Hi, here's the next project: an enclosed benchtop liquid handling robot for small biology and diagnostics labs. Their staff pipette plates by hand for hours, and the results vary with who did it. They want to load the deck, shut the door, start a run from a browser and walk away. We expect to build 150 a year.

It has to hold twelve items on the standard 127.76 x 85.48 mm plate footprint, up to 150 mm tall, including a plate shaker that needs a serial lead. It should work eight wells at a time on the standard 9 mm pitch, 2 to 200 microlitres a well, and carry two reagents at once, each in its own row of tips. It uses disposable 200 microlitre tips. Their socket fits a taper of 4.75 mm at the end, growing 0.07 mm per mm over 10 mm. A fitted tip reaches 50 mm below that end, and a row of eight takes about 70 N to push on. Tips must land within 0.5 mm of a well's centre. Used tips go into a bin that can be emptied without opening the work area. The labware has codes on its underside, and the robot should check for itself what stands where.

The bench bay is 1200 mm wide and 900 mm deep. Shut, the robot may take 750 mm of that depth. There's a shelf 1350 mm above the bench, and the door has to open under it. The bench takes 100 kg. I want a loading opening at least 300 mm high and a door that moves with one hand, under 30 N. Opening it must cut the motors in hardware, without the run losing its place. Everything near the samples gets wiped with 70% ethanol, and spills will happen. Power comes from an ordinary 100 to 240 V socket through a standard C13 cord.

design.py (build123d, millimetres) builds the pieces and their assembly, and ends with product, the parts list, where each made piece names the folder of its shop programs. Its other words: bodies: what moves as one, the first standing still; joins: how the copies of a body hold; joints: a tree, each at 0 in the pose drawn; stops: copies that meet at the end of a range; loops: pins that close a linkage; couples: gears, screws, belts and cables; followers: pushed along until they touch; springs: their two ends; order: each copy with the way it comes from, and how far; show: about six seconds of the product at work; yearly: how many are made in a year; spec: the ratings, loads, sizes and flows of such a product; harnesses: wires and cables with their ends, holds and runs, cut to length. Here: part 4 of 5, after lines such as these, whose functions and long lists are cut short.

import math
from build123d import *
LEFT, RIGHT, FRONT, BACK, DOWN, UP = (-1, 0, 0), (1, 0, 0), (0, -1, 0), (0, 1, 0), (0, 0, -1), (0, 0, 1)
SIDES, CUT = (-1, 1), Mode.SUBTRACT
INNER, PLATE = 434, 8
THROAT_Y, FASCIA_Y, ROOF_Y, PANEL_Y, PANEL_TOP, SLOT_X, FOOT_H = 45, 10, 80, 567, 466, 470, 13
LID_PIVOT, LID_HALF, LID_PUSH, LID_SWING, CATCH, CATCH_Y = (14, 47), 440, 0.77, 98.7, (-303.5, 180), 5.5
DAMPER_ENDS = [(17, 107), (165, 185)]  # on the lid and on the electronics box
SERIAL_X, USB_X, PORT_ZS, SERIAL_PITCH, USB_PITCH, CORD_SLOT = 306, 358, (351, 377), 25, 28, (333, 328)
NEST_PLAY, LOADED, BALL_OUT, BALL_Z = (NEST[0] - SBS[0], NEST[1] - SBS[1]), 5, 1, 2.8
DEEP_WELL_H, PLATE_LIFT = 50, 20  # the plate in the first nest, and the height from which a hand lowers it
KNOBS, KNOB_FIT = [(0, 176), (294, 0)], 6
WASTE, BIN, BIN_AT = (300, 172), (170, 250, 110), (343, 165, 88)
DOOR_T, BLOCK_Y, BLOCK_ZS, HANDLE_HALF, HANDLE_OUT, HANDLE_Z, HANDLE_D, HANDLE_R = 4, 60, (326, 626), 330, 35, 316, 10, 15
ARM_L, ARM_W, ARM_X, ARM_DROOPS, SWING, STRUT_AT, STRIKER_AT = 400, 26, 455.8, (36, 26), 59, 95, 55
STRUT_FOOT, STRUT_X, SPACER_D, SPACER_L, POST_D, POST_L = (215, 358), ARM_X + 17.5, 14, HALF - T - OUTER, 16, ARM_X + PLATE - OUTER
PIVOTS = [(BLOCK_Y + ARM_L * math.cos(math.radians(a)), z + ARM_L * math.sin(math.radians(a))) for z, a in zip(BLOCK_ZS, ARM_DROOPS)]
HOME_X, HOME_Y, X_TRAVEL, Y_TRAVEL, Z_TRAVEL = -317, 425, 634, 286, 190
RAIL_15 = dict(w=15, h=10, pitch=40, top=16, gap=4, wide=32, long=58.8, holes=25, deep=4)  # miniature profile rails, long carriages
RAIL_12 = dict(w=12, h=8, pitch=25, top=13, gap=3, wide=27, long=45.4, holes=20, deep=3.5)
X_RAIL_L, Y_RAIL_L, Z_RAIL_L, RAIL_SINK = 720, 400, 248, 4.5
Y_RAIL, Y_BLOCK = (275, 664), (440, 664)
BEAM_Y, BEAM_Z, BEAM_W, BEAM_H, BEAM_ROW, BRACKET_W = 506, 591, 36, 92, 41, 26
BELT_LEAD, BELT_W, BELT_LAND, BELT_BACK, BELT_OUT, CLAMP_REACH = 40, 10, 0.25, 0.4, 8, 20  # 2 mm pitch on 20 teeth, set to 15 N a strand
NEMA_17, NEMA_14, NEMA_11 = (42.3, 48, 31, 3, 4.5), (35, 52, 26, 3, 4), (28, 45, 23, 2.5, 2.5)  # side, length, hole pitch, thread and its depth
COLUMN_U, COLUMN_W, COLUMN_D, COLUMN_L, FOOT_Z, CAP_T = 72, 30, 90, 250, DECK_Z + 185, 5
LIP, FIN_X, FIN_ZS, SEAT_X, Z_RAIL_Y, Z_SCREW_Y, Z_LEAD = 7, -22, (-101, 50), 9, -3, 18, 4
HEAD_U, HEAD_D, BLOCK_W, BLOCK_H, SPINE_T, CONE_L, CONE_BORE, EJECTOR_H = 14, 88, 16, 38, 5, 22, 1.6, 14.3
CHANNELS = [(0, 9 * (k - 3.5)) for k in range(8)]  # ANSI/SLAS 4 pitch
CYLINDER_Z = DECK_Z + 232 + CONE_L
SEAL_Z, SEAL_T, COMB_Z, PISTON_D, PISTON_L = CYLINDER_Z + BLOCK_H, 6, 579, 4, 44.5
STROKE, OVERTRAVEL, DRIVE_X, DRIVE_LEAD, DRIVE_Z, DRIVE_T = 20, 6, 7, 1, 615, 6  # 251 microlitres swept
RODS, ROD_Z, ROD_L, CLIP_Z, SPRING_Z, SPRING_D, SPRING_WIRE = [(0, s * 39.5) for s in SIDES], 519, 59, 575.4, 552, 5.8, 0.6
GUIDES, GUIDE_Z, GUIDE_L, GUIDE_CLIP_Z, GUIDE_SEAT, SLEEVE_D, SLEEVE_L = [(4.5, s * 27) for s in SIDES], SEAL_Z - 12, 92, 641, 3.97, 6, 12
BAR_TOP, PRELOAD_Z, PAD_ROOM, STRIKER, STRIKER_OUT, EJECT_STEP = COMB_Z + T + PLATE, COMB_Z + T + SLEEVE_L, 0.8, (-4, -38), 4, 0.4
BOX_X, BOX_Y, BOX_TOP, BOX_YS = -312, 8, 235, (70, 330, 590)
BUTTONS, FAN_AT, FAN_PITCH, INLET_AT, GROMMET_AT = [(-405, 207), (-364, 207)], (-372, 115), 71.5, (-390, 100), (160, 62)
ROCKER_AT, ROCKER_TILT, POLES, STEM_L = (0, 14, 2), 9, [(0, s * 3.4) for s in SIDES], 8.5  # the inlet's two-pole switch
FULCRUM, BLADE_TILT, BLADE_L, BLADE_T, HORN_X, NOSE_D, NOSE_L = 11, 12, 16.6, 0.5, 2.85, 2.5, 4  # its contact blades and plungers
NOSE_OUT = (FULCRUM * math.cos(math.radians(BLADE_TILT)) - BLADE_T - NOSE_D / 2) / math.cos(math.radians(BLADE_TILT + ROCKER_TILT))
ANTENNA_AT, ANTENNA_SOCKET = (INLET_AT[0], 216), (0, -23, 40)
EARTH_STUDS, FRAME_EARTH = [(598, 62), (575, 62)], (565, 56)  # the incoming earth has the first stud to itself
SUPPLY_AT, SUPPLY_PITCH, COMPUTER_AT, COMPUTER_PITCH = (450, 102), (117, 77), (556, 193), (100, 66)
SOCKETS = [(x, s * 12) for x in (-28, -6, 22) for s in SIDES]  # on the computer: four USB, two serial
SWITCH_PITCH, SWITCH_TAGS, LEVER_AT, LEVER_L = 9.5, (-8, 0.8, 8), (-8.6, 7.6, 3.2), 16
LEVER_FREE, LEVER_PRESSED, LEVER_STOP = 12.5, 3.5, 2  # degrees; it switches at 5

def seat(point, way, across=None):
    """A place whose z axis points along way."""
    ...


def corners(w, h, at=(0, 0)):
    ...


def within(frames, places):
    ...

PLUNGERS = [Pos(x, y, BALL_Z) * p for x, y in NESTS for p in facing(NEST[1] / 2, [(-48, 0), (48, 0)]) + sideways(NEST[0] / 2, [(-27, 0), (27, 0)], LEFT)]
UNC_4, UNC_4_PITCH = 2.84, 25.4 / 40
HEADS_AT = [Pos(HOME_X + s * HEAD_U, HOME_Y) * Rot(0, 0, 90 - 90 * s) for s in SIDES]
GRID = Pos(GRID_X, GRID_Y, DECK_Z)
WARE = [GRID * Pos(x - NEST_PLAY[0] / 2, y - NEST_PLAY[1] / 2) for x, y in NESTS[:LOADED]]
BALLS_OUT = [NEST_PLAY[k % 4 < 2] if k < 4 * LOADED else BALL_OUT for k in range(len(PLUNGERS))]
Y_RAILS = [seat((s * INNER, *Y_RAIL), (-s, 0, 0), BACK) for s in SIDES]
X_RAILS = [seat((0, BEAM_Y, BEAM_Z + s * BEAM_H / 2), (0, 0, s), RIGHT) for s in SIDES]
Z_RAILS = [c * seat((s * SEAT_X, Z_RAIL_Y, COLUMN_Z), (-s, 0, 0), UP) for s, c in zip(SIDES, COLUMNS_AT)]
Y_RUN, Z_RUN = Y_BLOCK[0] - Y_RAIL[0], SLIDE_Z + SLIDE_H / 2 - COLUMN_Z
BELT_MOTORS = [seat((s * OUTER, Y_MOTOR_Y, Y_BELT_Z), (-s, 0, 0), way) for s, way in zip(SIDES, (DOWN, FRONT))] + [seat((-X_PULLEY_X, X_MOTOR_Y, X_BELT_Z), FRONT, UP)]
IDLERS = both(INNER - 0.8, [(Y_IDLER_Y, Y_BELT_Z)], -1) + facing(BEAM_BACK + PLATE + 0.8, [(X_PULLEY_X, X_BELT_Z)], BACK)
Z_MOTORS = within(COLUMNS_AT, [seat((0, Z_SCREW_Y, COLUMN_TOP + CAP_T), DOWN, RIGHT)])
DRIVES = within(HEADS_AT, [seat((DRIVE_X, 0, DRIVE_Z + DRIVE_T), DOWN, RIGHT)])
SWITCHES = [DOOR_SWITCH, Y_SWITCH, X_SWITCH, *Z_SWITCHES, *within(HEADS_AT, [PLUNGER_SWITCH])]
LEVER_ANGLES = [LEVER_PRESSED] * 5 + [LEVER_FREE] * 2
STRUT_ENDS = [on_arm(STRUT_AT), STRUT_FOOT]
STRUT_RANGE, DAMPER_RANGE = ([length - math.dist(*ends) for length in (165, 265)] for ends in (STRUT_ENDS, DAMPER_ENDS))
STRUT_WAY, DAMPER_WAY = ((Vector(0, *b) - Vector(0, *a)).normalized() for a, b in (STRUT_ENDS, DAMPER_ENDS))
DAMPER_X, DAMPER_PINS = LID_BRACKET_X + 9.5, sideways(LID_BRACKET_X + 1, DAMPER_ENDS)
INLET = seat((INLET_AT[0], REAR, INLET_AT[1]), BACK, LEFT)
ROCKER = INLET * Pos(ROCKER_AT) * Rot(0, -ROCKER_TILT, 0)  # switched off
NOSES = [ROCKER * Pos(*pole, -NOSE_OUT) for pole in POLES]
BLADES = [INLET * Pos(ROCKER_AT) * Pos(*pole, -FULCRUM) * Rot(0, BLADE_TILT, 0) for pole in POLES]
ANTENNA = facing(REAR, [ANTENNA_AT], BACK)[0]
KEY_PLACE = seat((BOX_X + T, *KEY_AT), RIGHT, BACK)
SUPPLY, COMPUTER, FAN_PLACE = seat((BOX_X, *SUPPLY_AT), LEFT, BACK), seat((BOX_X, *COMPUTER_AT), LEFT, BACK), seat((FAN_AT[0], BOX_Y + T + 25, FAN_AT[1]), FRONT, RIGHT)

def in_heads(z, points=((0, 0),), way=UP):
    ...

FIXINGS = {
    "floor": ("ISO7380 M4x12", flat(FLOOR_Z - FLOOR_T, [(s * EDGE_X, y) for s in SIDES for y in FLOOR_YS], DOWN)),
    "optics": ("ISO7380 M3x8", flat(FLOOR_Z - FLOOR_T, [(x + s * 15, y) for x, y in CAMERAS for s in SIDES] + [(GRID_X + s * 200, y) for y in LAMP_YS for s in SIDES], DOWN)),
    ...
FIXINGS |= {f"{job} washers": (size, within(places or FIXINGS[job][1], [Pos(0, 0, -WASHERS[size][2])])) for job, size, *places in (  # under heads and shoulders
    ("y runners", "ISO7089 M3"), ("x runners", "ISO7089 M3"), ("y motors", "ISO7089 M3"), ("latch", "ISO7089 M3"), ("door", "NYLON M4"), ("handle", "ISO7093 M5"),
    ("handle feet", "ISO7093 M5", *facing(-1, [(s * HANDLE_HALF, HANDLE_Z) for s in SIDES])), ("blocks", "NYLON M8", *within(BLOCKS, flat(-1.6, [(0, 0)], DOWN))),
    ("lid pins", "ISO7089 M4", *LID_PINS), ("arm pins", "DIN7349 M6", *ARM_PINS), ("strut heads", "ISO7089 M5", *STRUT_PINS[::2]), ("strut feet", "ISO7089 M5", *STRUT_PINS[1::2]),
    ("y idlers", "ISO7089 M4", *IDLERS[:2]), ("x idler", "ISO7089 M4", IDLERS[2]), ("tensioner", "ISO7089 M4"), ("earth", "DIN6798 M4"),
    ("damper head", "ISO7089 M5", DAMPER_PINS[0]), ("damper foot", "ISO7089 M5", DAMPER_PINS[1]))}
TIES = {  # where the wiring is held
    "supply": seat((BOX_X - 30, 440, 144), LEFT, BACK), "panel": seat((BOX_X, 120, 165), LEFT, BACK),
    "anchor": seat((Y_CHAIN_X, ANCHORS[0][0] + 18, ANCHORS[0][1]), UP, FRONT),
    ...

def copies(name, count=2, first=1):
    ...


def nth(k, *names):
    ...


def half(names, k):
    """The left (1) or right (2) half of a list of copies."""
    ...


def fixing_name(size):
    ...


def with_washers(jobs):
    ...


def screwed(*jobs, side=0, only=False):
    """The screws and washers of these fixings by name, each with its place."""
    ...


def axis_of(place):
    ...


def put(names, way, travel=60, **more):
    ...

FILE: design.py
def along_axes(names, places, travel=40, **more):
    """Steps that put each copy in along its own axis."""
    ways = [axis_of(p) for p in places]
    return [put([n for n, w in zip(names, ways) if w == way], way, travel, **more) for way in dict.fromkeys(ways)]


def fasten(*jobs, side=0):
    lots = [(screwed(job, side=side, only=True), float(FIXINGS[job][0].partition("x")[2] or 4)) for job in with_washers(jobs)]
    return [step for lot, length in lots for step in along_axes(lot, lot.values(), length + 4)]


def lay_rail(axis, k, place, run):
    """A rail and its screws; the runner is pushed aside for those that it covers."""
    runner, way = f"{axis} runner-{k}", axis_of(place)
    hidden = {n: abs((place.inverse() * p).position.X - run) < 35 for n, p in screwed(f"{axis.lower()} rails", side=k).items()}
    return [put([f"{axis} rail-{k}", runner], way), put([n for n in hidden if not hidden[n]], way, 30),
            put([n for n in hidden if hidden[n]], way, 30, aside={runner: tuple(Plane(place).x_dir * math.copysign(90, -run))})]


def group(name, first, *steps):
    return {"group": name, "steps": [{"put": [first] if isinstance(first, str) else first}, *steps]}


def thread(d, start, end, male=False, pitch=None):
    return {"male": male, "d": d, "pitch": pitch or {2.5: 0.45, 3: 0.5, 4: 0.7, 5: 0.8, 6: 1, 8: 1.25}[d], "from": start, "to": end}


def tapped(d, points, z0, z1, pitch=None):
    return [thread(d, (x, y, z0), (x, y, z1), pitch=pitch) for x, y in points]


def stud(d, z0, z1, pitch=None):
    return [thread(d, (0, 0, z0), (0, 0, z1), True, pitch)]


def unit(name, material, finish, grams, **more):
    return {"bought": name, "material": material, "finish": finish, "grams": grams, **more}


def guide(axis, rail, length, rating, grams):
    name = f"profile rail and carriage miniature {rail['w']}, long, {length} long, {rating} kN"
    return {f"{axis} rail": unit(name, "bearing steel", "ground steel", grams[0]),
            f"{axis} runner": unit(name, "bearing steel", "ground steel", grams[1], threads=tapped(3, corners(rail["holes"], rail["holes"]), rail["top"], rail["top"] - rail["deep"]))}


def motor(name, nema, grams):
    return unit(name, "laminated steel", "black paint", grams, threads=tapped(nema[3], corners(nema[2], nema[2]), 0, -nema[4]))


def joint(name, kind, on, point, axis, limits=None, **more):
    """A joint that moves the body of the same name."""
    return {"name": name, "type": kind, "on": on, "moves": name, "at": tuple(point), "axis": tuple(axis), **({"range": limits} if limits else {}), **more}


SHEET, BAR, PROFILE, STAINLESS = "aluminium 5052-H32", "aluminium 6061-T6", "aluminium 6063-T6", "stainless steel 304"
WHITE, GREY, ANODISED = "white paint", "#3b3f44 paint", "aluminium"
MADE = [
    (SHEET, WHITE, ["Floor", "Side frame", "Side cover", "Roof", "Rear cover", "Back panel", "Bin shelf"]),
    (SHEET, GREY, ["Corner cover", "Bottom lid", "Fascia"]),
    (SHEET, "black paint", ["Chain tray", "Head cover"]), (SHEET, "aluminium", ["Electronics box"]),
    (SHEET, ANODISED, ["Ribbon bracket", "Motor bracket", "Chain anchor", "Chain shelf"]),
    (BAR, ANODISED, ["Grid", "Door block", "Lower arm", "Upper arm", "Cover spacer", "Strut post", "End plate", "Beam bracket", "Carriage shelf", "Carriage plate",
                     "Left foot plate", "Motor plate", "Left slide", "Right slide", "Bridge", "Spine", "Piston bar", "Motor shelf", "Tip cone"]),
    (BAR, "black anodised aluminium", ["Cylinder block"]),
    (PROFILE, ANODISED, ["Cross bar", "Beam", "Column"]),
    (STAINLESS, "stainless steel", ["Table", "Handle", "Piston comb", "Ejector rod", "Ejector spring", "Pressure tube"]),
    ("soda-lime glass", "clear", ["Glass"]), ("PET", "clear", ["Door"]), ("PETG", "white plastic", ["Bin"]), ("ABS", "white plastic", ["Face plate"]),
    ("PA12", "black plastic", ["Belt clamp", "Ejector"]), ("acetal (POM)", "black plastic", ["Seal plate"]), (STAINLESS, "stainless steel", ["Piston"]),
    ("FR4", "green plastic", ["Main board", "Carriage board", "Sensor board"]),
    (SHEET, GREY, ["Lid bracket"]), (SHEET, "aluminium", ["Box lid"]), ("rubber EPDM", "black rubber", ["Box gasket"]), (BAR, ANODISED, ["Tensioner"]),
    (STAINLESS, "stainless steel", ["Switch plate", "Guide rod", "Preload spring"]), ("brass C360", "brass", ["Sensor cap"]),
    (PROFILE, ANODISED, ["Beam cover"]), (BAR, ANODISED, ["Right foot plate", "Carriage angle"]), (SHEET, "black paint", ["Chain wall"]), ("PA12", "black plastic", ["Belt yoke"])]
BELT_MOTOR, Z_MOTOR = "NEMA stepper motor 17, 42 x 48, D shaft 5 with flat 20 long, 0.55 N m", "lead screw stepper motor 14 x 52, Tr8 x 4, 260 long, end journal 5, 0.4 N m"
PLUNGER_MOTOR, GAS_SPRING = "lead screw stepper motor 11 x 45, Tr5 x 1, 48 long, 0.095 N m", "gas spring with eyes 6/15, stroke 100, length 265, 120 N"
SWITCH, FAN, PLUNGER = "subminiature microswitch with lever, 20 x 10, 5 A, solder", "axial fan 80 x 80 x 25, 24 V 2 W, 64 m3/h", "ball plunger 4 x 5, press-in, stainless, 3 to 6 N"
START, STOP = "panel push button 22 mm, momentary, flush, 5 A, lit 24 V, 4 N", "panel push button 22 mm, latching, flush, 5 A, red, 4 N"
FOOT = "levelling foot, fixed base M8 x 40, base 40, 120 kg"
ROLLER_SWITCH, OVERRIDE = "subminiature microswitch with lever, roller, 20 x 10, 5 A, solder", "panel key switch 22 mm, flush, 2 positions, momentary, changeover, 5 A, solder"
DAMPER = "oil damper with eyes 6/15, stroke 100, length 265, damps extension, 0.5 N s/mm"
MAINS = "IEC appliance inlet with switch and fuse T3.15 A, C14, 10 A, snap-in, 2 mm, rocker 3 N; its springs: free length 8, 0.96 N/mm"
LATCH = "screw-on magnetic push latch 54 x 34, 14 mm travel, 10 N"

pieces = {name: {"folder": name.lower().replace(" ", "_"), "material": material, "finish": finish} for material, finish, names in MADE for name in names}
pieces["Tip cone"]["threads"] = stud(5, CONE_L + 1.6, CONE_L + 6)
pieces["Cylinder block"]["threads"] = tapped(5, CHANNELS, 1.5, 8)
pieces |= {fixing_name(size): {"bought": size, "finish": "white plastic" if "NYLON" in size else "stainless steel"} for size, places in FIXINGS.values()}
pieces |= {name: {"bought": size} for name, size in {
    "Earth stud": "STUD M4x12", "Standoff": "STANDOFF M3x8", "Clinch nut M3": "CLINCH M3", "Clinch nut M4": "CLINCH M4", "Clinch nut M5": "CLINCH M5",  # hardened stainless ones in the table
    "Nut M4": "ISO4032 M4", "Foot nut": "ISO4035 M8", "Antenna nut": "ISO4035 M8", "Lock nut": "ISO10511 M4", "Set screw": "ISO4026 M3x5", "E-clip": "DIN6799 3.2",
    "Block set screw": "ISO4026 M4x10", "Striker screw": "ISO4017 M3x10", "Striker nut": "ISO4032 M3"}.items()}
pieces |= {f"{name} O-ring": {"bought": f"ORING {size}", "material": "rubber NBR"} for name, size in (("Piston", "3.9x1.5"), ("Cone", "3.9x1"), ("Tip", "3.3x1"), ("Pad", "2x1"), ("Sensor", "3x1"))}
pieces |= {name: unit(f"shoulder screw {d} x {length}, M{m}, 12.9", "alloy steel 12.9", "zinc steel", grams, threads=stud(m, -2, -depth)) for name, d, length, m, depth, grams in (
    ("Lid pivot", 5, 6, 4, 8, 3), ("Idler axle", 5, 14, 4, 8, 5), ("Strut pivot", 6, 12, 5, 9.5, 6), ("Door pivot", 8, 12, 6, 11, 12), ("Arm pivot", 8, 20, 6, 11, 15))}
pieces |= guide("X", RAIL_15, X_RAIL_L, 6.37, (760, 92)) | guide("Y", RAIL_15, Y_RAIL_L, 6.37, (424, 92)) | guide("Z", RAIL_12, Z_RAIL_L, 3.72, (156, 54)) | {
    "Belt motor": motor(BELT_MOTOR, NEMA_17, 53) | {"material": "die-cast aluminium", "finish": "aluminium"},
    "Belt motor stator": unit(BELT_MOTOR, "laminated steel", "black paint", 313), "Belt motor shaft": unit(BELT_MOTOR, "stainless steel 303", "ground steel", 5),
    "Z motor": motor(Z_MOTOR, NEMA_14, 300), "Z lead screw": unit(Z_MOTOR, STAINLESS, "rolled steel", 85, threads=stud(8, 3, COLUMN_L + CAP_T - 1, 2)),
    "Z nut": unit(Z_MOTOR, "brass", "brass", 10, threads=[thread(8, (0, 0, 3.5), (0, 0, -11.5), pitch=2)]),
    "Plunger motor": motor(PLUNGER_MOTOR, NEMA_11, 105), "Plunger lead screw": unit(PLUNGER_MOTOR, STAINLESS, "rolled steel", 9, threads=stud(5, 3, 48, 1)),
    "Plunger nut": unit(PLUNGER_MOTOR, "pom", "black plastic", 1, threads=[thread(5, (0, 0, 3), (0, 0, -8), pitch=1)]),
    "Pulley": unit("timing pulley GT2, 20 teeth, 10 mm belt, bore 5", "aluminium 6061", "aluminium", 7, threads=[thread(3, (2.5, 0, 7), (8, 0, 7)), thread(3, (0, 2.5, 7), (0, 8, 7))]),
    "Idler": unit("idler pulley GT2 on ball bearings, 20 teeth, 10 mm belt, bore 5", "aluminium 6061", "aluminium", 8),
    "X belt": unit("timing belt round-tooth 2 mm, 10 wide, open, 1540 long", "rubber", "black rubber", 19, flexible=True),
    "Y belt": unit("timing belt round-tooth 2 mm, 10 wide, open, 1140 long", "rubber", "black rubber", 14, flexible=True),
    "X drag chain": unit("drag chain 18 x 40 inside, R 38, pitch 33, travel 660", "pa6 glass filled", "black plastic", 230),
    "Y drag chain": unit("drag chain 10 x 15 inside, R 38, travel 320", "pa6 glass filled", "black plastic", 68),
    "Chain post": unit("hexagon standoff M4 x 10, male and female", "brass", "nickel", 3.5, threads=stud(4, 0, -6) + tapped(4, [(0, 0)], 10, 4)),
    "Gas spring tube": unit(GAS_SPRING, "mild steel S235", "black paint", 70), "Gas spring rod": unit(GAS_SPRING, "steel C35", "chrome", 36),
    "Arm bush": unit("flanged plain bush 8 x 10 x 10, flange 15, plastic", "filled pa6 with solid lubricant", "dark grey plastic", 0.6),
    "Arm spacer": unit("round spacer M8 x 9.5, bore 8.2, outside 16, nylon", "pa6", "white plastic", 1.7), "Strut spacer": unit("round spacer M6 x 5.3, bore 6.4, outside 12, nylon", "pa6", "white plastic", 0.3),
    "Cover stud": unit("weld stud M5 x 12, ISO 13918 PT", SHEET, "aluminium", 0.7, threads=stud(5, 2, 12)),
    "Stop pin": unit("hardened dowel pin 5 m6 x 20, steel, ISO 8734", "hardened steel, 60 HRC", "ground steel", 3),
    "Dowel": unit("hardened dowel pin 3 m6 x 12, steel, ISO 8734", "hardened steel, 60 HRC", "ground steel", 0.7),
    "Buffer": unit("rubber buffer sleeve 5 x 12 x 12, 70 Shore A", "rubber", "black rubber", 1.4),
    "Damper tube": unit(DAMPER, "mild steel S235", "black paint", 70), "Damper rod": unit(DAMPER, "steel C35", "chrome", 36),
    "Bearing": unit("flanged ball bearing F625-2Z, 5 x 16 x 5, flange 18 x 1", "bearing steel", "ground steel", 5),
    "Guide bush": unit("sintered bronze bush 4 x 6 x 12", "sintered bronze", "bronze", 1.3),
    "Rivet nut": unit("hexagon rivet nut M8, flat head, steel, as set in 3 mm sheet", "zinc steel", "zinc steel", 8, threads=tapped(8, [(0, 0)], -5, -13)),
    "Toothed washer M4": unit("serrated lock washer DIN 6798 A M4", STAINLESS, "stainless steel", 0.1),
    "Glass bed": unit("neutral-cure silicone sealant", "silicone", "clear", 17),
    "Strain gauge": unit("foil strain gauge sensor, full bridge, 1000 ohm, grids 5 apart, coated, with leads", "polyimide", "#b5651d plastic", 0.2),
    "Override switch": unit(OVERRIDE, STAINLESS, "stainless steel", 29, threads=stud(22, 0, -16, 1)), "Override barrel": unit(OVERRIDE, "brass", "nickel", 12),
    "Jack post": unit("D-sub jack post 4-40, hexagon 4.75 x 4", "brass", "nickel", 0.8,
                      threads=stud(UNC_4, 0, -6.5, UNC_4_PITCH) + [thread(UNC_4, (0, 0, 4), (0, 0, 0.5), pitch=UNC_4_PITCH)]),
    "Wide washer M5": unit("large or penny washer ISO7093 M5, 15 x 1", STAINLESS, "stainless steel", 1.2),
    "Thick washer M6": unit("heavy washer DIN 7349 M6, 17 x 3", "steel C35", "zinc steel", 4.6),
    "Tie mount": unit("self-adhesive base for cable ties, 12.5 square", "pa6", "white plastic", 0.3),
    "Board spacer": unit("round spacer M3 x 5, bore 3.2, outside 6, nylon", "pa6", "white plastic", 0.1),
    "Levelling foot": unit(FOOT, "zinc steel", "zinc steel", 17, threads=stud(8, 0, 40)), "Foot base": unit(FOOT, "pa6", "black plastic", 6),
    "Spring plunger": unit(PLUNGER, "stainless steel 303", "stainless steel", 0.3), "Spring plunger ball": unit(PLUNGER, "stainless steel 420", "stainless steel", 0.1),
    "Grid knob": unit("wing knob M5 x 13 with shoulder 6 f9 x 7, polyamide with stainless stud", "stainless steel 303", "black plastic", 5, threads=stud(5, 1 - PLATE, -13)),
    **{name + part: unit(kind, *rest) for name, kind in (("Microswitch", SWITCH), ("Roller switch", ROLLER_SWITCH))
       for part, *rest in (("", "pbt", "black plastic", 1.3), (" tags", "brass", "silver-plated", 0.3), (" lever", "stainless steel 301", "stainless steel", 0.2))},
    "Push latch": unit(LATCH, "abs", "grey plastic", 8), "Push latch plunger": unit(LATCH, "pom", "white plastic", 2),
    "Strike": unit("strike plate 15 x 1 for a magnet", "zinc steel", "zinc steel", 1.3),
    "Pressure sensor": unit("pressure sensor 15 to 115 kPa, SSOP with port 3.2, 5 V", "pps", "black plastic", 1),
    "Power supply": unit("enclosed power supply 24 V 150 W, 6.5 A, 159 x 97 x 30, full-range input 100 to 240 V", "aluminium", "aluminium", 480, threads=tapped(3, corners(*SUPPLY_PITCH), 0, 2)),
    "Computer": unit("embedded computer 24 V 10 W with Wi-Fi, Ethernet, 4 USB, 2 RS232, RS485", "aluminium", "black paint", 300, threads=tapped(3, corners(*COMPUTER_PITCH), 0, 5)),
    "Antenna": unit("low-profile outside antenna 2.4 GHz, 30 x 6, M8 stud, coax lead with SMA plug", "abs", "black plastic", 14, threads=stud(8, 0, -10)),
    "Mains inlet": unit(MAINS, "pa6", "black plastic", 27), "Mains rocker": unit(MAINS, "pc", "red plastic", 1.5), "Rocker plunger": unit(MAINS, "pa66", "white plastic", 0.03),
    "Rocker spring": unit(MAINS, "stainless steel 301", "stainless steel", 0.04), "Contact blade": unit(MAINS, "brass", "silver-plated", 0.4),
    "Grommet": unit("rubber grommet for a 12 mm hole, 12 x 8, 2 mm panel", "rubber", "black rubber", 1),
    "Fan": unit(FAN, "pbt, glass-filled", "black plastic", 44), "Fan rotor": unit(FAN, "pbt, glass-filled", "dark grey plastic", 30),
    "Start switch": unit(START, STAINLESS, "stainless steel", 29, threads=stud(22, 0, -16, 1)), "Start button": unit(START, STAINLESS, "stainless steel", 5),
    "Stop switch": unit(STOP, "aluminium", "#a8201c paint", 20, threads=stud(22, 0, -16, 1)), "Stop button": unit(STOP, "aluminium", "#a8201c paint", 3),
    "Panel nut": unit("panel nut M22 x 1", "nickel brass", "nickel", 5, threads=[thread(22, (0, 0, 0), (0, 0, 3), pitch=1)]),
    "Serial port": unit("panel socket D-sub 9 with moulded lead", "pvc", "black plastic", 15, threads=tapped(UNC_4, [(s * SERIAL_PITCH / 2, 0) for s in SIDES], 0, -6, UNC_4_PITCH)),
    "USB port": unit("panel socket USB-A with moulded lead", "pvc", "black plastic", 18, threads=tapped(3, [(s * USB_PITCH / 2, 0) for s in SIDES], 0, -5)),
    "Camera": unit("USB camera 5 V 1 W, 8 megapixels, 100 degree lens", "aluminium", "black paint", 45, threads=tapped(3, [(s * 15, 0) for s in SIDES], 0, 6)),
    "LED lamp": unit("LED light bar 24 V 5 W, 440 long", "aluminium", "white plastic", 95, threads=tapped(3, [(s * 200, 0) for s in SIDES], 0, 7)),
    "Deep well plate": unit("deep well plate, 96 wells", "PP", "white plastic", 110, prop=True), "Microplate": unit("microplate, 96 wells", "PS", "white plastic", 45, prop=True),
    "Tip box": unit("tip box, SBS footprint", "PP", "#dcdcdc plastic", 70, prop=True),
    **{name: unit("plate shaker, SBS footprint", "aluminium", finish, grams, prop=True)
       for name, finish, grams in (("Plate device", "#7a5a2c paint", 800), ("Device foot", WHITE, 250), ("Device platform", "black paint", 150))},
    **{f"{name} tip tray": unit(f"tip tray, 96 places, {name.lower()}", "PP", f"{colour} plastic", 25, prop=True) for name, colour in (("Green", "#a9c04a"), ("Yellow", "#c4a928"), ("White", "white"))}}

# Belts run, drag chains roll, the balls of the second to twelfth nest give and the bearings' inner rings turn; each stands here with the body that carries it
bodies = {
    "cabinet": [],
    "door leaf": ["Door-1", "Handle-1", *copies("Door block", 4), *copies("Door pivot", 4), *copies("Block set screw", 4), *screwed("door", "handle", "handle feet", "blocks")],
    "bottom lid": ["Bottom lid-1", "Strike-1", *copies("Lock nut", 2, 5), *copies("Lid pivot"), *screwed("lid pins", "damper head"),
                   "Lid bracket-1", "Clinch nut M5-3", *nth(5, "Strut pivot", "Strut spacer")],
    "damper": ["Damper tube-1"], "damper rod": ["Damper rod-1"], "override": ["Override barrel-1"], "bin": ["Bin-1"], "fan": ["Fan rotor-1"],
    "start": ["Start button-1"], "stop": ["Stop button-1"], "mains": ["Mains rocker-1"], "latch": ["Push latch plunger-1"], "plate": ["Deep well plate-1"],
    "y": [*copies("Y runner"), *copies("End plate"), *copies("Belt clamp"), *copies("Beam bracket"), *copies("X rail"), *nth(3, "Belt motor", "Belt motor stator", "Idler axle"), "Chain shelf-1",
          *nth(1, "Beam", "Beam cover", "Motor bracket", "Chain tray", "Chain wall", "X drag chain", "Y drag chain", "X belt"), *copies("Lock nut", 2, 7), *copies("Clinch nut M3", 2, 5),
          "Tensioner-1", *copies("Clinch nut M4", 6, 13), *copies("Dowel", 4), *screwed("tensioner", "tension screw", "x idler"),
          *screwed("y runners", "y clamps", "x rails", "x motor", "beam", "bracket ends", "brackets", "beam cover", "motor bracket", "tray", "moving anchor", "x chain", "y chain")],
    "x": [*copies("X runner"), *nth(1, "Carriage shelf", "Carriage angle", "Carriage plate", "Carriage board", "Belt yoke"), "Chain anchor-2", *copies("Board spacer", 4, 5),
          *copies("Lock nut", 2, 11), *copies("Microswitch", 3, 2), *copies("Microswitch tags", 3, 2), *copies("Switch plate", 3, 3), *copies("Chain post"),
          *nth(1, "Left foot plate", "Right foot plate"), *[c for n in ("Column", "Ribbon bracket", "Bearing", "Motor plate", "Z rail", "Z motor") for c in copies(n)],
          *screwed("x runners", "x clamp", "shelves", "carriage anchor", "carriage board", "carriage switch plates", "carriage switches",
                   "yoke", "module stops", "modules", "foot plates", "motor plates", "ribbon brackets", "z rails", "z motors")],
    "x motor": nth(3, "Belt motor shaft", "Pulley") + copies("Set screw", 2, 5), "x idler": ["Idler-3"]}
joints = [
    # the gas springs push the open door against its stop; shut, its weight wins by 12 N at the handle
    joint("door", "hinge", "cabinet", (-ARM_X, *PIVOTS[0]), LEFT, [0, SWING]),
    joint("door leaf", "hinge", "door", (-ARM_X, BLOCK_Y, BLOCK_ZS[0]), LEFT),
    joint("bottom lid", "hinge", "cabinet", (0, *LID_PIVOT), RIGHT, [-LID_PUSH, LID_SWING], holds_by=["Strike-1", "Push latch plunger-1"]),
    joint("damper", "hinge", "cabinet", (DAMPER_X, *DAMPER_ENDS[1]), RIGHT), joint("damper rod", "slide", "damper", (DAMPER_X, *DAMPER_ENDS[0]), -DAMPER_WAY, DAMPER_RANGE),
    joint("override", "hinge", "cabinet", KEY_PLACE.position, LEFT, [0, 90]),  # the service key bridges the door switch for calibration
    joint("latch", "slide", "cabinet", (CATCH[0], 15, CATCH[1]), BACK, [-14, 1.8]),  # a catch inside keeps it at 0 until it is pushed
    joint("bin", "slide", "cabinet", BIN_AT, FRONT, [0, 550], loose=True, after={"bottom lid": LID_SWING}),
    joint("fan", "hinge", "cabinet", (FAN_AT[0], BOX_Y + 15, FAN_AT[1]), BACK),
    *[joint(name, "slide", "cabinet", (x, BOX_Y, z), BACK, [0, 3]) for name, (x, z) in zip(("start", "stop"), BUTTONS)],  # stop stays in until pushed again
    joint("mains", "hinge", "cabinet", ROCKER.position, UP, [0, 2 * ROCKER_TILT], holds_by=nth(1, "Rocker plunger", "Contact blade")),
    joint("plate", "slide", "cabinet", WARE[0].position, UP, [0, PLATE_LIFT], loose=True, after={"door": SWING}),
    joint("y", "slide", "cabinet", (-INNER + 8, *Y_BLOCK), FRONT, [0, Y_TRAVEL]),
    joint("x", "slide", "y", (HOME_X, BEAM_Y, BEAM_Z + BEAM_H / 2 + 8), RIGHT, [0, X_TRAVEL]),
    joint("x motor", "hinge", "y", BELT_MOTORS[2].position, BACK, [0, X_TRAVEL * 360 / BELT_LEAD]), joint("x idler", "hinge", "y", IDLERS[2].position, BACK)]
# The pushed lid ends with the latch's stroke; the open lid also lies on the bench
stops = [("door", 0, "Door-1", "Table-1"), ("door", SWING, "Lower arm-1", "Cover spacer-1"), ("bottom lid", -LID_PUSH, "Strike-1", "Push latch plunger-1"), ("bottom lid", LID_SWING, "Bottom lid-1", "Floor-1"),
         *[("mains", angle, "Mains rocker-1", "Mains inlet-1") for angle in (0, 2 * ROCKER_TILT)], ("plate", 0, "Deep well plate-1", "Glass-1"),
         ("y", 0, "Belt clamp-1", "Buffer-1"), ("y", Y_TRAVEL, "Belt clamp-1", "Buffer-2"),
         ("x", 0, "Carriage shelf-1", "Beam bracket-1"), ("x", X_TRAVEL, "Carriage shelf-1", "Beam bracket-2")]
# A clamp grips the straight run of its belt and is no wheel; the second Y motor is driven in step with the first
couples = [{"follows": "x", "drive": "x motor", "ratio": BELT_LEAD / 360, "between": ["Belt yoke-1", "Pulley-3"], "belt": "X belt-1"},
           {"follows": "x idler", "drive": "x motor", "between": ["Idler-3", "Pulley-3"], "belt": "X belt-1"},
           {"follows": "y", "drive": "y motor 1", "ratio": BELT_LEAD / 360, "between": ["Belt clamp-1", "Pulley-1"], "belt": "Y belt-1"},
           {"follows": "y motor 2", "drive": "y", "ratio": 360 / BELT_LEAD, "between": ["Pulley-2", "Belt clamp-2"], "belt": "Y belt-2"}]
# Clinch nuts, studs and standoffs are locked by the sheet that flows into their undercut, not by interference
joins = [*[["Glass bed-1", c, "glue"] for c in ("Glass-1", "Table-1", "Cross bar-2", "Cross bar-3")],
         *[["Table-1", c, "glue"] for c in ("Back panel-1", *copies("Side frame"))],  # its screwed flanges are bedded in silicone too
         ["Box gasket-1", "Box lid-1", "glue"], ["Lid bracket-1", "Bottom lid-1", "weld"], ["Chain wall-1", "Chain tray-1", "weld"], ["Clinch nut M5-3", "Lid bracket-1", "press"],
         *[[c, on, "press"] for on, count, first in (("Box lid-1", 3, 10), ("Motor bracket-1", 2, 13), ("Chain tray-1", 4, 15)) for c in copies("Clinch nut M4", count, first)],
         *[[c, "Floor-1", "crimp"] for c in copies("Rivet nut", 4)], *[[*nth(k, "Buffer", "Stop pin"), "press"] for k in (1, 2, 3, 4)],
         ["Grid-1", "Table-1", "rests"],  # the two knobs clamp it
         ["Strike-1", "Bottom lid-1", "glue"], ["Stop pin-5", "Lower arm-1", "press"],
         ["Mains inlet-1", "Electronics box-1", "snap"], ["Grommet-1", "Electronics box-1", "snap"],
         *[[c, "Electronics box-1", "press"] for c in copies("Earth stud") + copies("Standoff", 5) + copies("Clinch nut M3")],
         *[[c, "Floor-1", "press"] for c in copies("Clinch nut M4", 3)],
         *[[c, on, "press"] for on, first in (("Chain anchor-1", 3), ("Chain shelf-1", 5)) for c in copies("Clinch nut M3", 2, first)],
         *[[c, "Table-1", "press"] for c in copies("Clinch nut M5") + copies("Clinch nut M4", 6, 4)],
         *[[c, "Grid-1", "press"] for c in copies("Spring plunger", len(PLUNGERS))],
         *[[c, "Glass-1", "rests"] for c in [*copies("Tip box", 3), "Device foot-1"]], ["Microplate-1", "Device platform-1", "rests"], ["Device platform-1", "Plate device-1", "rests"],
         *[[f"{name} tip tray-1", f"Tip box-{k}", "rests"] for k, name in enumerate(("Green", "Yellow", "White"), 1)]]
TIED_TO = {"fascia": "Fascia-1", "supply": "Power supply-1", "panel": "Electronics box-1", "floor": "Floor-1", "camera": "Floor-1", "right": "Side frame-2", "left": "Side frame-1",
           "top": "Side frame-1", "anchor": "Chain anchor-1", "tray": "Chain tray-1", "rear": "Back panel-1"}
MOUNTS = dict(zip(TIES, copies("Tie mount", len(TIES))))
joins += [[c, TIED_TO[name.split()[0]], "glue"] for name, c in MOUNTS.items()]
bodies["y"] += [c for name, c in MOUNTS.items() if "tray" in name]
followers = [{"joint": "latch", "between": ["Push latch plunger-1", "Strike-1"], "toward": -1}]
loops, springs, modules = [{"between": ["damper rod", "bottom lid"], "at": (DAMPER_X, *DAMPER_ENDS[0]), "axis": RIGHT}], [], []
SWITCH_PARTS = [nth(k, name, f"{name} tags", f"{name} lever") for name, k in (("Microswitch", 1), ("Roller switch", 1), *[("Microswitch", k) for k in range(2, 7)])]

for k, s in enumerate(SIDES, 1):
    lower, upper, head, out, inward = ("door", "lower arm")[k - 1], f"upper arm {k}", f"z {k}", (s, 0, 0), (-s, 0, 0)
    slide, eight, two = ("Left slide-1", "Right slide-1")[k - 1], lambda name: half(copies(name, 16), k), lambda name: half(copies(name, 4), k)
    y_dowels, top_dowels = (half(copies("Dowel", 4, first), k) for first in (1, 5))
    foot, guide_clips = ("Left foot plate-1", "Right foot plate-1")[k - 1], half(copies("E-clip", 4, 5), k)
    bodies |= {
        lower: [f"Lower arm-{k}", f"Arm bush-{2 * k + 3}", *nth(2 * k - 1, "Arm bush", "Strut pivot", "Strut spacer"), *screwed("strut heads", side=k)] + ["Stop pin-5"] * (k == 1),
        upper: [f"Upper arm-{k}", f"Arm bush-{2 * k}", f"Arm bush-{2 * k + 4}"],
        f"strut {k}": [f"Gas spring rod-{k}"], f"strut tube {k}": [f"Gas spring tube-{k}"], f"knob {k}": [f"Grid knob-{k}"],
        f"y motor {k}": nth(k, "Belt motor shaft", "Pulley") + two("Set screw"), f"y idler {k}": [f"Idler-{k}"],
        f"z motor {k}": [f"Z lead screw-{k}"], f"plunger motor {k}": [f"Plunger lead screw-{k}"],
        head: [slide, *nth(k, "Z runner", "Z nut", "Bridge", "Spine", "Face plate", "Head cover", "Cylinder block", "Seal plate", "Motor shelf", "Plunger motor",
                           "Pressure tube", "Sensor board", "Pressure sensor", "Sensor cap", "Sensor O-ring", "Strain gauge"), *SWITCH_PARTS[4 + k][:2], *two("Board spacer"),
               *two("Guide rod"), *guide_clips, *top_dowels, *eight("Piston O-ring"), *eight("Cone O-ring"), *eight("Tip O-ring"), *eight("Tip cone"),
               *screwed("z runners", "z nuts", "bridges", "spines", "seal plates", "drives", "sensor boards", "head covers", "face plates", "head switches", side=k)],
        f"plunger {k}": [*nth(k, "Piston bar", "Piston comb", "Plunger nut", "Striker screw", "Striker nut"), *eight("Piston"), *eight("Pad O-ring"), *two("Guide bush"),
                         *screwed("combs", "drive nuts", side=k)],
        f"ejector {k}": [f"Ejector-{k}", *two("Ejector rod"), *two("E-clip"), *screwed("ejectors", side=k)]}
    joints += [joint(lower, "hinge", "cabinet", (ARM_X, *PIVOTS[0]), LEFT)] * (k == 2) + [
        joint(upper, "hinge", "cabinet", (s * ARM_X, *PIVOTS[1]), LEFT),
        joint(f"strut {k}", "hinge", "cabinet", (s * STRUT_X, *STRUT_FOOT), LEFT),
        joint(f"strut tube {k}", "slide", f"strut {k}", (s * STRUT_X, *STRUT_ENDS[0]), -STRUT_WAY, STRUT_RANGE),
        joint(f"knob {k}", "screw", "cabinet", (GRID * Pos(*KNOBS[k - 1])).position, UP, [0, 2250], pitch=0.8, comes_out=True, after={"door": SWING}),
        joint(f"y motor {k}", "hinge", "cabinet", BELT_MOTORS[k - 1].position, LEFT, [0, Y_TRAVEL * 360 / BELT_LEAD]),
        joint(f"y idler {k}", "hinge", "cabinet", IDLERS[k - 1].position, LEFT),
        joint(head, "slide", "x", (Z_RAILS[k - 1] * Pos(Z_RUN, 0, 6)).position, DOWN, [0, Z_TRAVEL]),
        joint(f"z motor {k}", "hinge", "x", Z_MOTORS[k - 1].position, UP, [0, Z_TRAVEL * 360 / Z_LEAD]),
        joint(f"plunger {k}", "slide", head, in_heads(SEAL_Z)[k - 1].position, UP, [-OVERTRAVEL, STROKE]),
        joint(f"plunger motor {k}", "hinge", head, DRIVES[k - 1].position, DOWN, [v * 360 / DRIVE_LEAD for v in (-OVERTRAVEL, STROKE)]),
        joint(f"ejector {k}", "slide", head, in_heads(CYLINDER_Z)[k - 1].position, DOWN, [0, CLIP_Z - SEAL_Z - SEAL_T])]
    loops += [{"between": [arm, "door leaf"], "at": (s * ARM_X, BLOCK_Y, z), "axis": LEFT} for arm, z in zip((lower, upper), BLOCK_ZS) if arm != "door"]
    loops += [{"between": [f"strut tube {k}", lower], "at": (s * STRUT_X, *STRUT_ENDS[0]), "axis": LEFT}]
    stops += [(head, 0, list(screwed("bridges", side=k))[1], f"Motor plate-{k}"), (head, Z_TRAVEL, slide, foot),
              (f"plunger {k}", -OVERTRAVEL, f"Piston comb-{k}", list(screwed("seal plates", side=k))[2]),
              (f"plunger {k}", STROKE, list(screwed("drive nuts", side=k))[0], f"Motor shelf-{k}"), (f"ejector {k}", 0, f"Ejector-{k}", f"Cylinder block-{k}")]
    couples += [{"follows": f"y idler {k}", "drive": f"y motor {k}", "between": nth(k, "Idler", "Pulley"), "belt": f"Y belt-{k}"},
                {"follows": head, "drive": f"z motor {k}", "ratio": Z_LEAD / 360, "starts": 2, "between": nth(k, "Z nut", "Z lead screw")},
                {"follows": f"plunger {k}", "drive": f"plunger motor {k}", "ratio": DRIVE_LEAD / 360, "between": nth(k, "Plunger nut", "Plunger lead screw")}]
    followers += [{"joint": f"ejector {k}", "between": [two("Ejector rod")[0], f"Piston comb-{k}"], "toward": -1}]
    springs += [{"copy": c, "from": [head, (HEADS_AT[k - 1] * Pos(*p, SPRING_Z)).position], "to": [f"ejector {k}", (HEADS_AT[k - 1] * Pos(*p, CLIP_Z)).position]}
                for c, p in zip(two("Ejector spring"), RODS)]
    springs += [{"copy": c, "from": [f"plunger {k}", (HEADS_AT[k - 1] * Pos(*p, PRELOAD_Z)).position], "to": [head, (HEADS_AT[k - 1] * Pos(*p, GUIDE_CLIP_Z)).position]}
                for c, p in zip(two("Preload spring"), GUIDES)]
    joins += [[*nth(k, a, b), how] for a, b, how in (("Pressure tube", "Cylinder block", "glue"), ("Pressure sensor", "Sensor board", "solder"),
                                                    ("Sensor cap", "Pressure tube", "glue"), ("Strain gauge", "Bridge", "glue"))]
    joins += [[c, on, "press"] for on, pins in ((f"End plate-{k}", y_dowels), (slide, top_dowels), (f"Cylinder block-{k}", two("Guide rod")),
                                                (f"Piston bar-{k}", two("Guide bush")), (foot, [f"Bearing-{k}"])) for c in pins]
    joins += [*[[c, f"Side frame-{k}", "press"] for c in two("Stop pin")],
              *[[c, f"Side cover-{k}", "weld"] for c in half(copies("Cover stud", 8), k)], *[[*pair, "snap"] for pair in zip(two("E-clip") + guide_clips, two("Ejector rod") + two("Guide rod"))],
              *[[c, bodies[arm][0], "press"] for arm in (lower, upper) for c in bodies[arm][1:3]]]
    modules += [
        *[group(cone, cone, put(seal, UP)) for cone, seal in zip(eight("Tip cone"), eight("Cone O-ring"))],  # the seal goes into the cone's neck over a sleeve
        group(f"head {k}", f"Cylinder block-{k}", put(two("Guide rod"), UP), put(eight("Piston O-ring"), UP), put(f"Seal plate-{k}", UP, 100), *fasten("seal plates", side=k),
              *[put(f"@{cone}", DOWN) for cone in eight("Tip cone")], put(two("Ejector spring"), UP), put(two("Ejector rod"), DOWN, 80), put(two("E-clip"), out),
              put(f"Ejector-{k}", DOWN), *fasten("ejectors", side=k), put(eight("Tip O-ring"), DOWN),
              group(f"pistons {k}", f"Piston bar-{k}", put(two("Guide bush"), UP), put(eight("Pad O-ring"), DOWN), put(eight("Piston"), DOWN), put(f"Piston comb-{k}", out),
                    *fasten("combs", side=k), put(f"Striker nut-{k}", UP), put(f"Striker screw-{k}", UP)),
              put(f"@pistons {k}", UP, 120), put(two("Preload spring"), UP), put(guide_clips, out), put(f"Plunger nut-{k}", UP), *fasten("drive nuts", side=k),
              group(f"drive {k}", f"Motor shelf-{k}", put(nth(k, "Plunger motor", "Plunger lead screw"), UP), *fasten("drives", side=k)), put(f"@drive {k}", UP),
              group(f"spine {k}", f"Spine-{k}", put(SWITCH_PARTS[4 + k], out), *fasten("head switches", side=k), put(two("Board spacer"), out),
                    group(f"sensor {k}", f"Sensor board-{k}", put(f"Pressure sensor-{k}", out), put(f"Sensor O-ring-{k}", out)), put(f"@sensor {k}", out), *fasten("sensor boards", side=k)),
              put(f"@spine {k}", inward), group(f"cell {k}", f"Bridge-{k}", put(f"Strain gauge-{k}", DOWN)), put(f"@cell {k}", UP), *fasten("spines", side=k),
              group(f"tapping {k}", f"Pressure tube-{k}", put(f"Sensor cap-{k}", inward)), put(f"@tapping {k}", out), put(f"Head cover-{k}", out), put(f"Face plate-{k}", FRONT),
              *fasten("head covers", "face plates", side=k)),
        group(f"slide {k}", slide, put(top_dowels, UP)),
        group(f"module {k}", f"Column-{k}", *lay_rail("Z", k, Z_RAILS[k - 1], Z_RUN), put(f"@slide {k}", inward), *fasten("z runners", side=k),
              put(f"Z nut-{k}", UP), *fasten("z nuts", side=k), {"put": [f"@head {k}"], "path": [(0, 0, 8), (-60 * s, 0, 0)]}, *fasten("bridges", side=k),
              group(f"z drive {k}", f"Motor plate-{k}", put(nth(k, "Z motor", "Z lead screw"), UP, 270), *fasten("z motors", side=k)), put(f"@z drive {k}", UP, 270),
              group(f"foot {k}", foot, put(f"Bearing-{k}", UP)), put(f"@foot {k}", DOWN),
              *fasten("motor plates", "foot plates", side=k), put(f"Ribbon bracket-{k}", UP), *fasten("ribbon brackets", side=k)),
        put(f"@module {k}", FRONT, 500), *fasten("modules", side=k)]

for k, (place, on, striker) in enumerate(zip(SWITCHES, ("cabinet", "cabinet", "x", "x", "x", "z 1", "z 2"),
                                             ("Stop pin-5", "Belt clamp-1", "End plate-1", *copies("Bridge"), *copies("Striker screw"))), 1):
    lever, angle = SWITCH_PARTS[k - 1][2], LEVER_ANGLES[k - 1]
    bodies[f"switch {k}"] = [lever]
    joints.append(joint(f"switch {k}", "hinge", on, (place * Pos(LEVER_AT)).position, -Plane(place).z_dir, [angle - LEVER_FREE, angle - LEVER_STOP]))
    followers.append({"joint": f"switch {k}", "between": [lever, striker], "toward": -1})

for k, (place, out) in enumerate(zip(within([GRID], PLUNGERS[:4]), BALLS_OUT), 1):  # the plate pushes the balls of the first nest aside
    bodies[f"nest ball {k}"] = [f"Spring plunger ball-{k}"]
    joints.append(joint(f"nest ball {k}", "slide", "cabinet", place.position, axis_of(place), [-out, BALL_OUT - out]))
    followers.append({"joint": f"nest ball {k}", "between": [f"Spring plunger ball-{k}", "Deep well plate-1"], "toward": 1})

for k, (nose, blade) in enumerate(zip(NOSES, BLADES), 1):  # the poles of the mains switch
    bodies |= {f"contact blade {k}": [f"Contact blade-{k}"], f"rocker plunger {k}": [f"Rocker plunger-{k}"]}
    joints += [joint(f"contact blade {k}", "hinge", "cabinet", blade.position, DOWN, [0, 2 * BLADE_TILT]),
               joint(f"rocker plunger {k}", "slide", "mains", nose.position, axis_of(nose), [-0.5, 1])]
    followers += [{"joint": f"contact blade {k}", "between": [f"Contact blade-{k}", "Mains rocker-1"], "toward": -1},  # its plunger holds it open; past the middle it jumps ahead of the stem
                  {"joint": f"rocker plunger {k}", "between": nth(k, "Rocker plunger", "Contact blade"), "toward": -1}]
    springs.append({"copy": f"Rocker spring-{k}", "from": [f"rocker plunger {k}", (nose * Pos(0, 0, NOSE_L)).position], "to": ["mains", (nose * Pos(0, 0, NOSE_OUT)).position]})


def from_sides(names, travel=60, outward=1):
    return [put(half(names, k), (s * outward, 0, 0), travel) for k, s in enumerate(SIDES, 1)]


def stick(*kinds):
    names = [name for name in TIES if name.split()[0] in kinds]
    return along_axes([MOUNTS[name] for name in names], [TIES[name] for name in names])


def belt_drive(k):
    place = Plane(BELT_MOTORS[k - 1])
    return [group(f"belt drive {k}", nth(k, "Belt motor", "Belt motor stator", "Belt motor shaft"), put(f"Pulley-{k}", place.z_dir),
                  put(f"Set screw-{2 * k}", place.y_dir), put(f"Set screw-{2 * k - 1}", place.x_dir)), put(f"@belt drive {k}", -place.z_dir)]


def idler(k):
    return [put(c, axis_of(IDLERS[k - 1])) for c in nth(k, "Idler", "Idler axle")]


def switches(*numbers):
    return [put(names, axis_of(SWITCHES[k - 1])) for k in numbers for names in (f"Switch plate-{k}", SWITCH_PARTS[k - 1])]


# Washers and nuts that stand here before their screw go on with it, and the gas springs and the damper are fitted with door and lid open
order = [
    {"put": ["Floor-1"]}, put(copies("Clinch nut M4", 3) + copies("Rivet nut", 4), DOWN), put(copies("Camera") + copies("LED lamp"), UP), *fasten("optics"), *stick("floor", "camera"),

    group("box", "Electronics box-1", put(copies("Earth stud") + copies("Standoff", 5), RIGHT), put(copies("Clinch nut M3") + copies("Nut M4"), LEFT),
          put(copies("Lock nut", 2, 9), LEFT), put(["Grommet-1", "Strut post-3"], RIGHT), *fasten("damper post"),
          put(["Power supply-1", "Computer-1", "Main board-1"], LEFT, 130), *fasten("supply", "computer", "main board"),
          put(["Mains inlet-1", "Mains rocker-1", *copies("Rocker plunger"), *copies("Rocker spring"), *copies("Contact blade")], BACK),
          put("Antenna-1", BACK), put("Antenna nut-1", FRONT, 20),
          put(["Fan-1", "Fan rotor-1"], BACK), *fasten("fan"), *[{"put": [f"Lock nut-{k}"], "path": [(0, 8, 0), (0, 0, 20 * (-1) ** k), (0, 40, 0)]} for k in (1, 2, 3, 4)],
          put(nth(1, "Override switch", "Override barrel"), RIGHT), put("Panel nut-3", LEFT), put(nth(1, "Start switch", "Start button"), FRONT),
          put(nth(1, "Stop switch", "Stop button"), FRONT), put(copies("Panel nut"), BACK), put(["Push latch-1", "Push latch plunger-1"], RIGHT), *fasten("latch"), *stick("supply", "panel")),
    put("@box", UP), *fasten("box"), put(copies("Side frame"), UP, 300), *fasten("floor", "earth"), *stick("left", "right", "top"),
    put(copies("Foot nut", 4), DOWN), put(copies("Levelling foot", 4) + copies("Foot base", 4), DOWN),
    group("box lid", "Box lid-1", put(copies("Clinch nut M4", 3, 10), RIGHT, 20), put("Box gasket-1", LEFT)), {"put": ["@box lid"], "path": [(1, 0, 0), (0, 0, 30), (100, 0, 0), (0, 0, 600)]},
    *fasten("box lid", "damper foot"), put("Strut spacer-6", RIGHT), put(nth(1, "Damper tube", "Damper rod"), RIGHT), put("Strut pivot-6", RIGHT),
    put("Bin shelf-1", UP, 800), *fasten("bin shelf"), put("Bin-1", FRONT, 300), put(copies("Cross bar", 3), UP, 600), *fasten("bars"),
    group("table", "Table-1", put(copies("Clinch nut M5"), DOWN), *from_sides(copies("Clinch nut M4", 6, 4), 20, -1)),
    {"put": ["@table"], "path": [(0, 0, 40), (0, -600, 0)]}, *fasten("table"), {"put": ["Glass bed-1"], "in_place": "poured"}, put("Glass-1", UP, 600),
    group("panel", "Back panel-1", put(copies("Serial port") + copies("USB port"), BACK), *fasten("ports"), put(copies("Jack post", 4), FRONT), *stick("rear")),
    put("@panel", UP, 600), *fasten("panel"),
    *from_sides(copies("Stop pin", 4)), *from_sides(copies("Buffer", 4), 20, -1), *lay_rail("Y", 1, Y_RAILS[0], Y_RUN), *lay_rail("Y", 2, Y_RAILS[1], Y_RUN),
    *fasten("y idlers"), *idler(1), *idler(2), *belt_drive(1), *belt_drive(2), *fasten("y motors"), *switches(1, 2), *fasten("frame switch plates", "frame switches"),
    group("gantry", "Beam-1", *lay_rail("X", 1, X_RAILS[0], HOME_X), *lay_rail("X", 2, X_RAILS[1], HOME_X), put(["Beam cover-1", *copies("Beam bracket")], FRONT),
          *fasten("beam cover", "brackets"), *[group(f"end {k}", f"End plate-{k}", step) for k, step in enumerate(from_sides(copies("Dowel", 4)), 1)],
          *from_sides(["@end 1", "@end 2"]), *fasten("beam", "bracket ends"), *from_sides(copies("Belt clamp")), *fasten("y clamps"),
          group("x drive", "Motor bracket-1", put(copies("Clinch nut M4", 2, 13), RIGHT), *belt_drive(3), *fasten("x motor")), put("@x drive", BACK), *fasten("motor bracket"),
          put("Tensioner-1", BACK), *fasten("tensioner", "tension screw", "x idler"), *idler(3),
          put("Carriage angle-1", DOWN), put("Carriage shelf-1", UP), *fasten("x runners"), put("Belt yoke-1", BACK), *fasten("x clamp", "yoke"), put(copies("Lock nut", 2, 11), BACK),
          {"put": ["X belt-1"], "in_place": "threaded"}, group("tray", "Chain tray-1", *from_sides(copies("Clinch nut M4", 4, 15), 20, -1), put("Chain wall-1", BACK)),
          put("@tray", UP, 120), *fasten("tray"), *stick("tray"),
          group("shelf", "Chain shelf-1", put(copies("Clinch nut M3", 2, 5), DOWN)), put("@shelf", UP),
          *fasten("moving anchor"), put("X drag chain-1", UP, 80), *fasten("x chain"), put(copies("Lock nut", 2, 7), BACK),
          group("carriage", "Carriage plate-1", *switches(3, 4, 5), *fasten("carriage switch plates", "carriage switches", "module stops"),
                put(copies("Board spacer", 4, 5), FRONT), put("Carriage board-1", FRONT), put(["Chain anchor-2", *copies("Chain post")], BACK), *fasten("carriage board", "carriage anchor")),
          put("@carriage", FRONT, 150), *fasten("shelves")),
    put("@gantry", UP, 400), *fasten("y runners"), {"put": copies("Y belt"), "in_place": "threaded"},
    group("anchor", "Chain anchor-1", put(copies("Clinch nut M3", 2, 3), DOWN)), put("@anchor", RIGHT),
    *fasten("fixed anchor"), *stick("anchor"), put("Y drag chain-1", FRONT, 250), *fasten("y chain"), *modules,
    group("grid", "Grid-1", *[{"put": nth(k, "Spring plunger", "Spring plunger ball"), "path": [8 * Plane(p).z_dir, (0, 0, 30)]} for k, p in enumerate(PLUNGERS, 1)]),
    *[{"put": names, "path": [(0, 0, 40), (0, -500, 0)]} for names in (["@grid"], copies("Grid knob"), ["Tip box-3"], ["White tip tray-1"],
      ["Deep well plate-1", *copies("Tip box")], nth(1, "Plate device", "Device foot", "Device platform"), nth(1, "Green tip tray", "Yellow tip tray", "Microplate"))],
    put(copies("Corner cover"), FRONT, 150), *fasten("corners"), *from_sides(copies("Strut post")), *fasten("posts"),
    group("lid", "Bottom lid-1", group("bracket", "Lid bracket-1", put("Clinch nut M5-3", LEFT)), put("@bracket", BACK), put("Strike-1", BACK), *fasten("lid pins", "damper head"),
          put("Strut spacer-5", RIGHT), *from_sides(copies("Lock nut", 2, 5), 20, -1)),
    put("@lid", FRONT), {"put": ["Strut pivot-5"], "path": [(60, 0, 0), (0, 650, 0)]},
    *[{"put": [f"Lid pivot-{k}"], "path": [(14 * s, 0, 0), (0, 130, 130), (60 * s, 0, 0)]} for k, s in enumerate(SIDES, 1)],
    *[step for k, s in enumerate(SIDES, 1) for n, arm in enumerate((f"Lower arm-{k}", f"Upper arm-{k}"), 2 * k - 1)
      for step in (group(f"arm {n}", arm, put(f"Arm bush-{n}", (-s, 0, 0)), put(f"Arm bush-{n + 4}", (s, 0, 0))),)],
    group("door", "Door-1", *fasten("handle feet"), put("Handle-1", FRONT), *fasten("handle"), *from_sides(copies("Door block", 4), 60, -1), *fasten("door", "blocks"),
          *[put(f"@arm {n}", RIGHT if n < 3 else LEFT) for n in (1, 2, 3, 4)], *from_sides(copies("Door pivot", 4), 30, -1),
          {"put": copies("Block set screw", 4), "path": [(0, -20, 0), (0, 0, 600)]}, put("Stop pin-5", LEFT)),
    *fasten("arm pins"), put("@door", FRONT, 500), put(copies("Arm spacer", 4), BACK, 30), *from_sides(copies("Arm pivot", 4)),
    *fasten("strut heads", "strut feet"), *from_sides(copies("Strut spacer", 4)),
    *from_sides(nth(1, "Gas spring tube", "Gas spring rod") + nth(2, "Gas spring tube", "Gas spring rod")), *from_sides(copies("Strut pivot", 4)),
    *[group(f"side {k}", f"Side cover-{k}", put(half(copies("Cover stud", 8), k), (-s, 0, 0)), put(half(copies("Cover spacer", 8), k), (-s, 0, 0))) for k, s in enumerate(SIDES, 1)],
    *from_sides(["@side 1", "@side 2"], 80),
    *[{"put": [c], "path": [60 * Plane(p).z_dir, (0, 0, z - p.position.Z), 300 * Plane(p).z_dir, (0, 0, 510 - z), (0, 600, 0)]}
      for c, p in screwed("sides").items() for z in [440 if p.position.Z < PANEL_TOP else 500]],
    group("fascia", "Fascia-1", put("LED lamp-3", DOWN), *fasten("top lamp"), *stick("fascia")), put("@fascia", UP, 200), *fasten("fascia"),
    put("Roof-1", UP), *fasten("roof"), put("Rear cover-1", BACK), *fasten("rear")]


def over(nest, column, k):
    """Motor angles that put module k over a column of wells."""
    x, y, z = WARE[nest].position
    return {"x motor": (x + 9 * (column - 6.5) - HOME_X - SIDES[k - 1] * HEAD_U) * 360 / BELT_LEAD, "y motor 1": (HOME_Y - y) * 360 / BELT_LEAD}


# ---- Wiring

def plug(board, ref, **more):
    return {"board": board, "ref": ref, "keyed": "labelled", **more}


def main(*refs, **more):
    return {ref: plug("Main board-1", ref, **more) for ref in refs}


def end(copy, by, place, point, out, **more):
    """A wire's end, given in the frame of its piece."""
    return {"on": copy, "by": by, "at": (place * Pos(point)).position, "out": axis_of(place * seat(point, out)), **more}


def tags(copy, by, place, points, out):
    """Several terminals side by side, numbered from 1."""
    return end(copy, by, place, sum(map(Vector, points), Vector()) / len(points), out, pins={str(k): (place * Pos(p)).position for k, p in enumerate(points, 1)})


def switch_tags(k):
    return tags(SWITCH_PARTS[k - 1][1], "solder", SWITCHES[k - 1], [(x, -9.3, 3.2) for x in SWITCH_TAGS[:2]], FRONT)


def tied(d, *names):
    return {name: {"tie": MOUNTS[name], "at": (TIES[name] * Pos(0, 0, 4 + d / 2)).position, "along": Plane(TIES[name]).x_dir} for name in names}


def wires(nets, start, first, stop, size, amps):
    """Wires from the pins of start, counted from first, to the pins of stop."""
    colours = ("red", "black", "blue", "green")
    return [[net, f"{start}.{first + k}", f"{stop}.{k + 1}", f"{size} {colours[k]}", amps] for k, net in enumerate(nets.split())]


def cable(kind, d, nets, start, stop, amps):
    return {"kind": kind, "d": d, "from": start, "to": stop, "cores": [[net, str(k), str(k), colour, amps] for k, (net, colour) in enumerate(zip(nets.split(), ("brown", "white", "green", "yellow", "grey")), 1)]}


def coils(axis):
    return " ".join(f"{axis}_{pin}" for pin in ("A2", "A1", "B1", "B2"))


def head_nets(p):
    """The 24 ways of a head's flat cable: three to each end of a coil, and ground beside each signal."""
    return [net for net in coils(p).split() for k in range(3)] + f"GND GND {p}_HOME GND +5V +5V GND {p}_AIR GND {p}_FORCE GND GND".split()


CHAIN_CABLE, MOTOR_CABLE = ("4x0.25 chain cable", 4.6), ("4x0.25 cable", 4.6)
DATA = [("Camera-1", "USB-A"), ("Camera-2", "USB-A"), ("USB port-1", "USB-A"), ("USB port-2", "USB-A"), ("Serial port-1", "D-sub 9"), ("Serial port-2", "D-sub 9")]
AT_COMPUTER = {f"to {c}": end("Computer-1", by, COMPUTER, (*p, 0), DOWN, row=BACK, keyed="labelled") for (c, by), p in zip(DATA, SOCKETS)}
harnesses = [
    {"name": "Mains", "after": MOUNTS["panel"],
     "ends": {"inlet": tags("Mains inlet-1", "spade 4.8", INLET, [(s * 4, 17.5, -25) for s in SIDES], DOWN), "earth": end("Mains inlet-1", "spade 4.8", INLET, (0, -11.5, -25), DOWN),
              **{f"stud {k}": end(f"Earth stud-{k}", "ring M4", Pos(BOX_X, *p), (-3.2, 0, 0), UP, row=LEFT) for k, p in enumerate(EARTH_STUDS, 1)},
              "supply": tags("Power supply-1", "fork M4", SUPPLY, [(72, y, 18) for y in (9.5, 19)], RIGHT), "case": end("Power supply-1", "fork M4", SUPPLY, (72, 28.5, 18), RIGHT),
              "frame": end(*screwed("earth", only=True), "ring M4", Pos(-INNER, *FRAME_EARTH), (0, 0, 0), FRONT, row=RIGHT, after=list(screwed("earth"))[-1])},
     "runs": [{"via": ["inlet", 100, "supply"], "cover": "sleeve"}, ["earth", 110, "stud 1"], ["stud 2", 55, "case"], ["stud 2", 170, "frame"]],
     "wires": [["L", "inlet.1", "supply.1", "0.75 mm2 brown", 1.6], ["N", "inlet.2", "supply.2", "0.75 mm2 blue", 1.6],
               *[["PE", f"{a}.1", f"{b}.1", "0.75 mm2 green-yellow"] for a, b in (("earth", "stud 1"), ("stud 2", "case"), ("stud 2", "frame"))]]},
    {"name": "Supply", "after": MOUNTS["panel"], "ends": main("J1") | {"output": tags("Power supply-1", "fork M4", SUPPLY, [(72, y, 18) for y in (-28.5, -19)], RIGHT)},
     "holds": tied(4, "supply"), "runs": [["output", 145, (-348, 545, 135), "supply", 125, "J1"]], "wires": wires("VIN GND", "J1", 1, "output", "AWG18", 6)},
    {"name": "Computer", "after": MOUNTS["panel"], "ends": main("J2") | {"computer": end("Computer-1", "pluggable 3.81 4", COMPUTER, (-57, 20, 16), LEFT, row=UP)},
     "runs": [{"via": ["J2", 175, "computer"], "cover": "twisted"}], "wires": wires("+24V GND BUS_A BUS_B", "J2", 1, "computer", "AWG24", 0.5)},
    {"name": "Antenna", "after": MOUNTS["panel"], "runs": [["antenna", 75, "computer"]], "cables": [{"kind": "coax", "d": 1.8, "from": "antenna", "to": "computer", "amps": 0.01}],
     "ends": {"antenna": end("Antenna-1", "lead", ANTENNA, (0, 0, -10), DOWN), "computer": end("Computer-1", "SMA", COMPUTER, ANTENNA_SOCKET, UP)}},
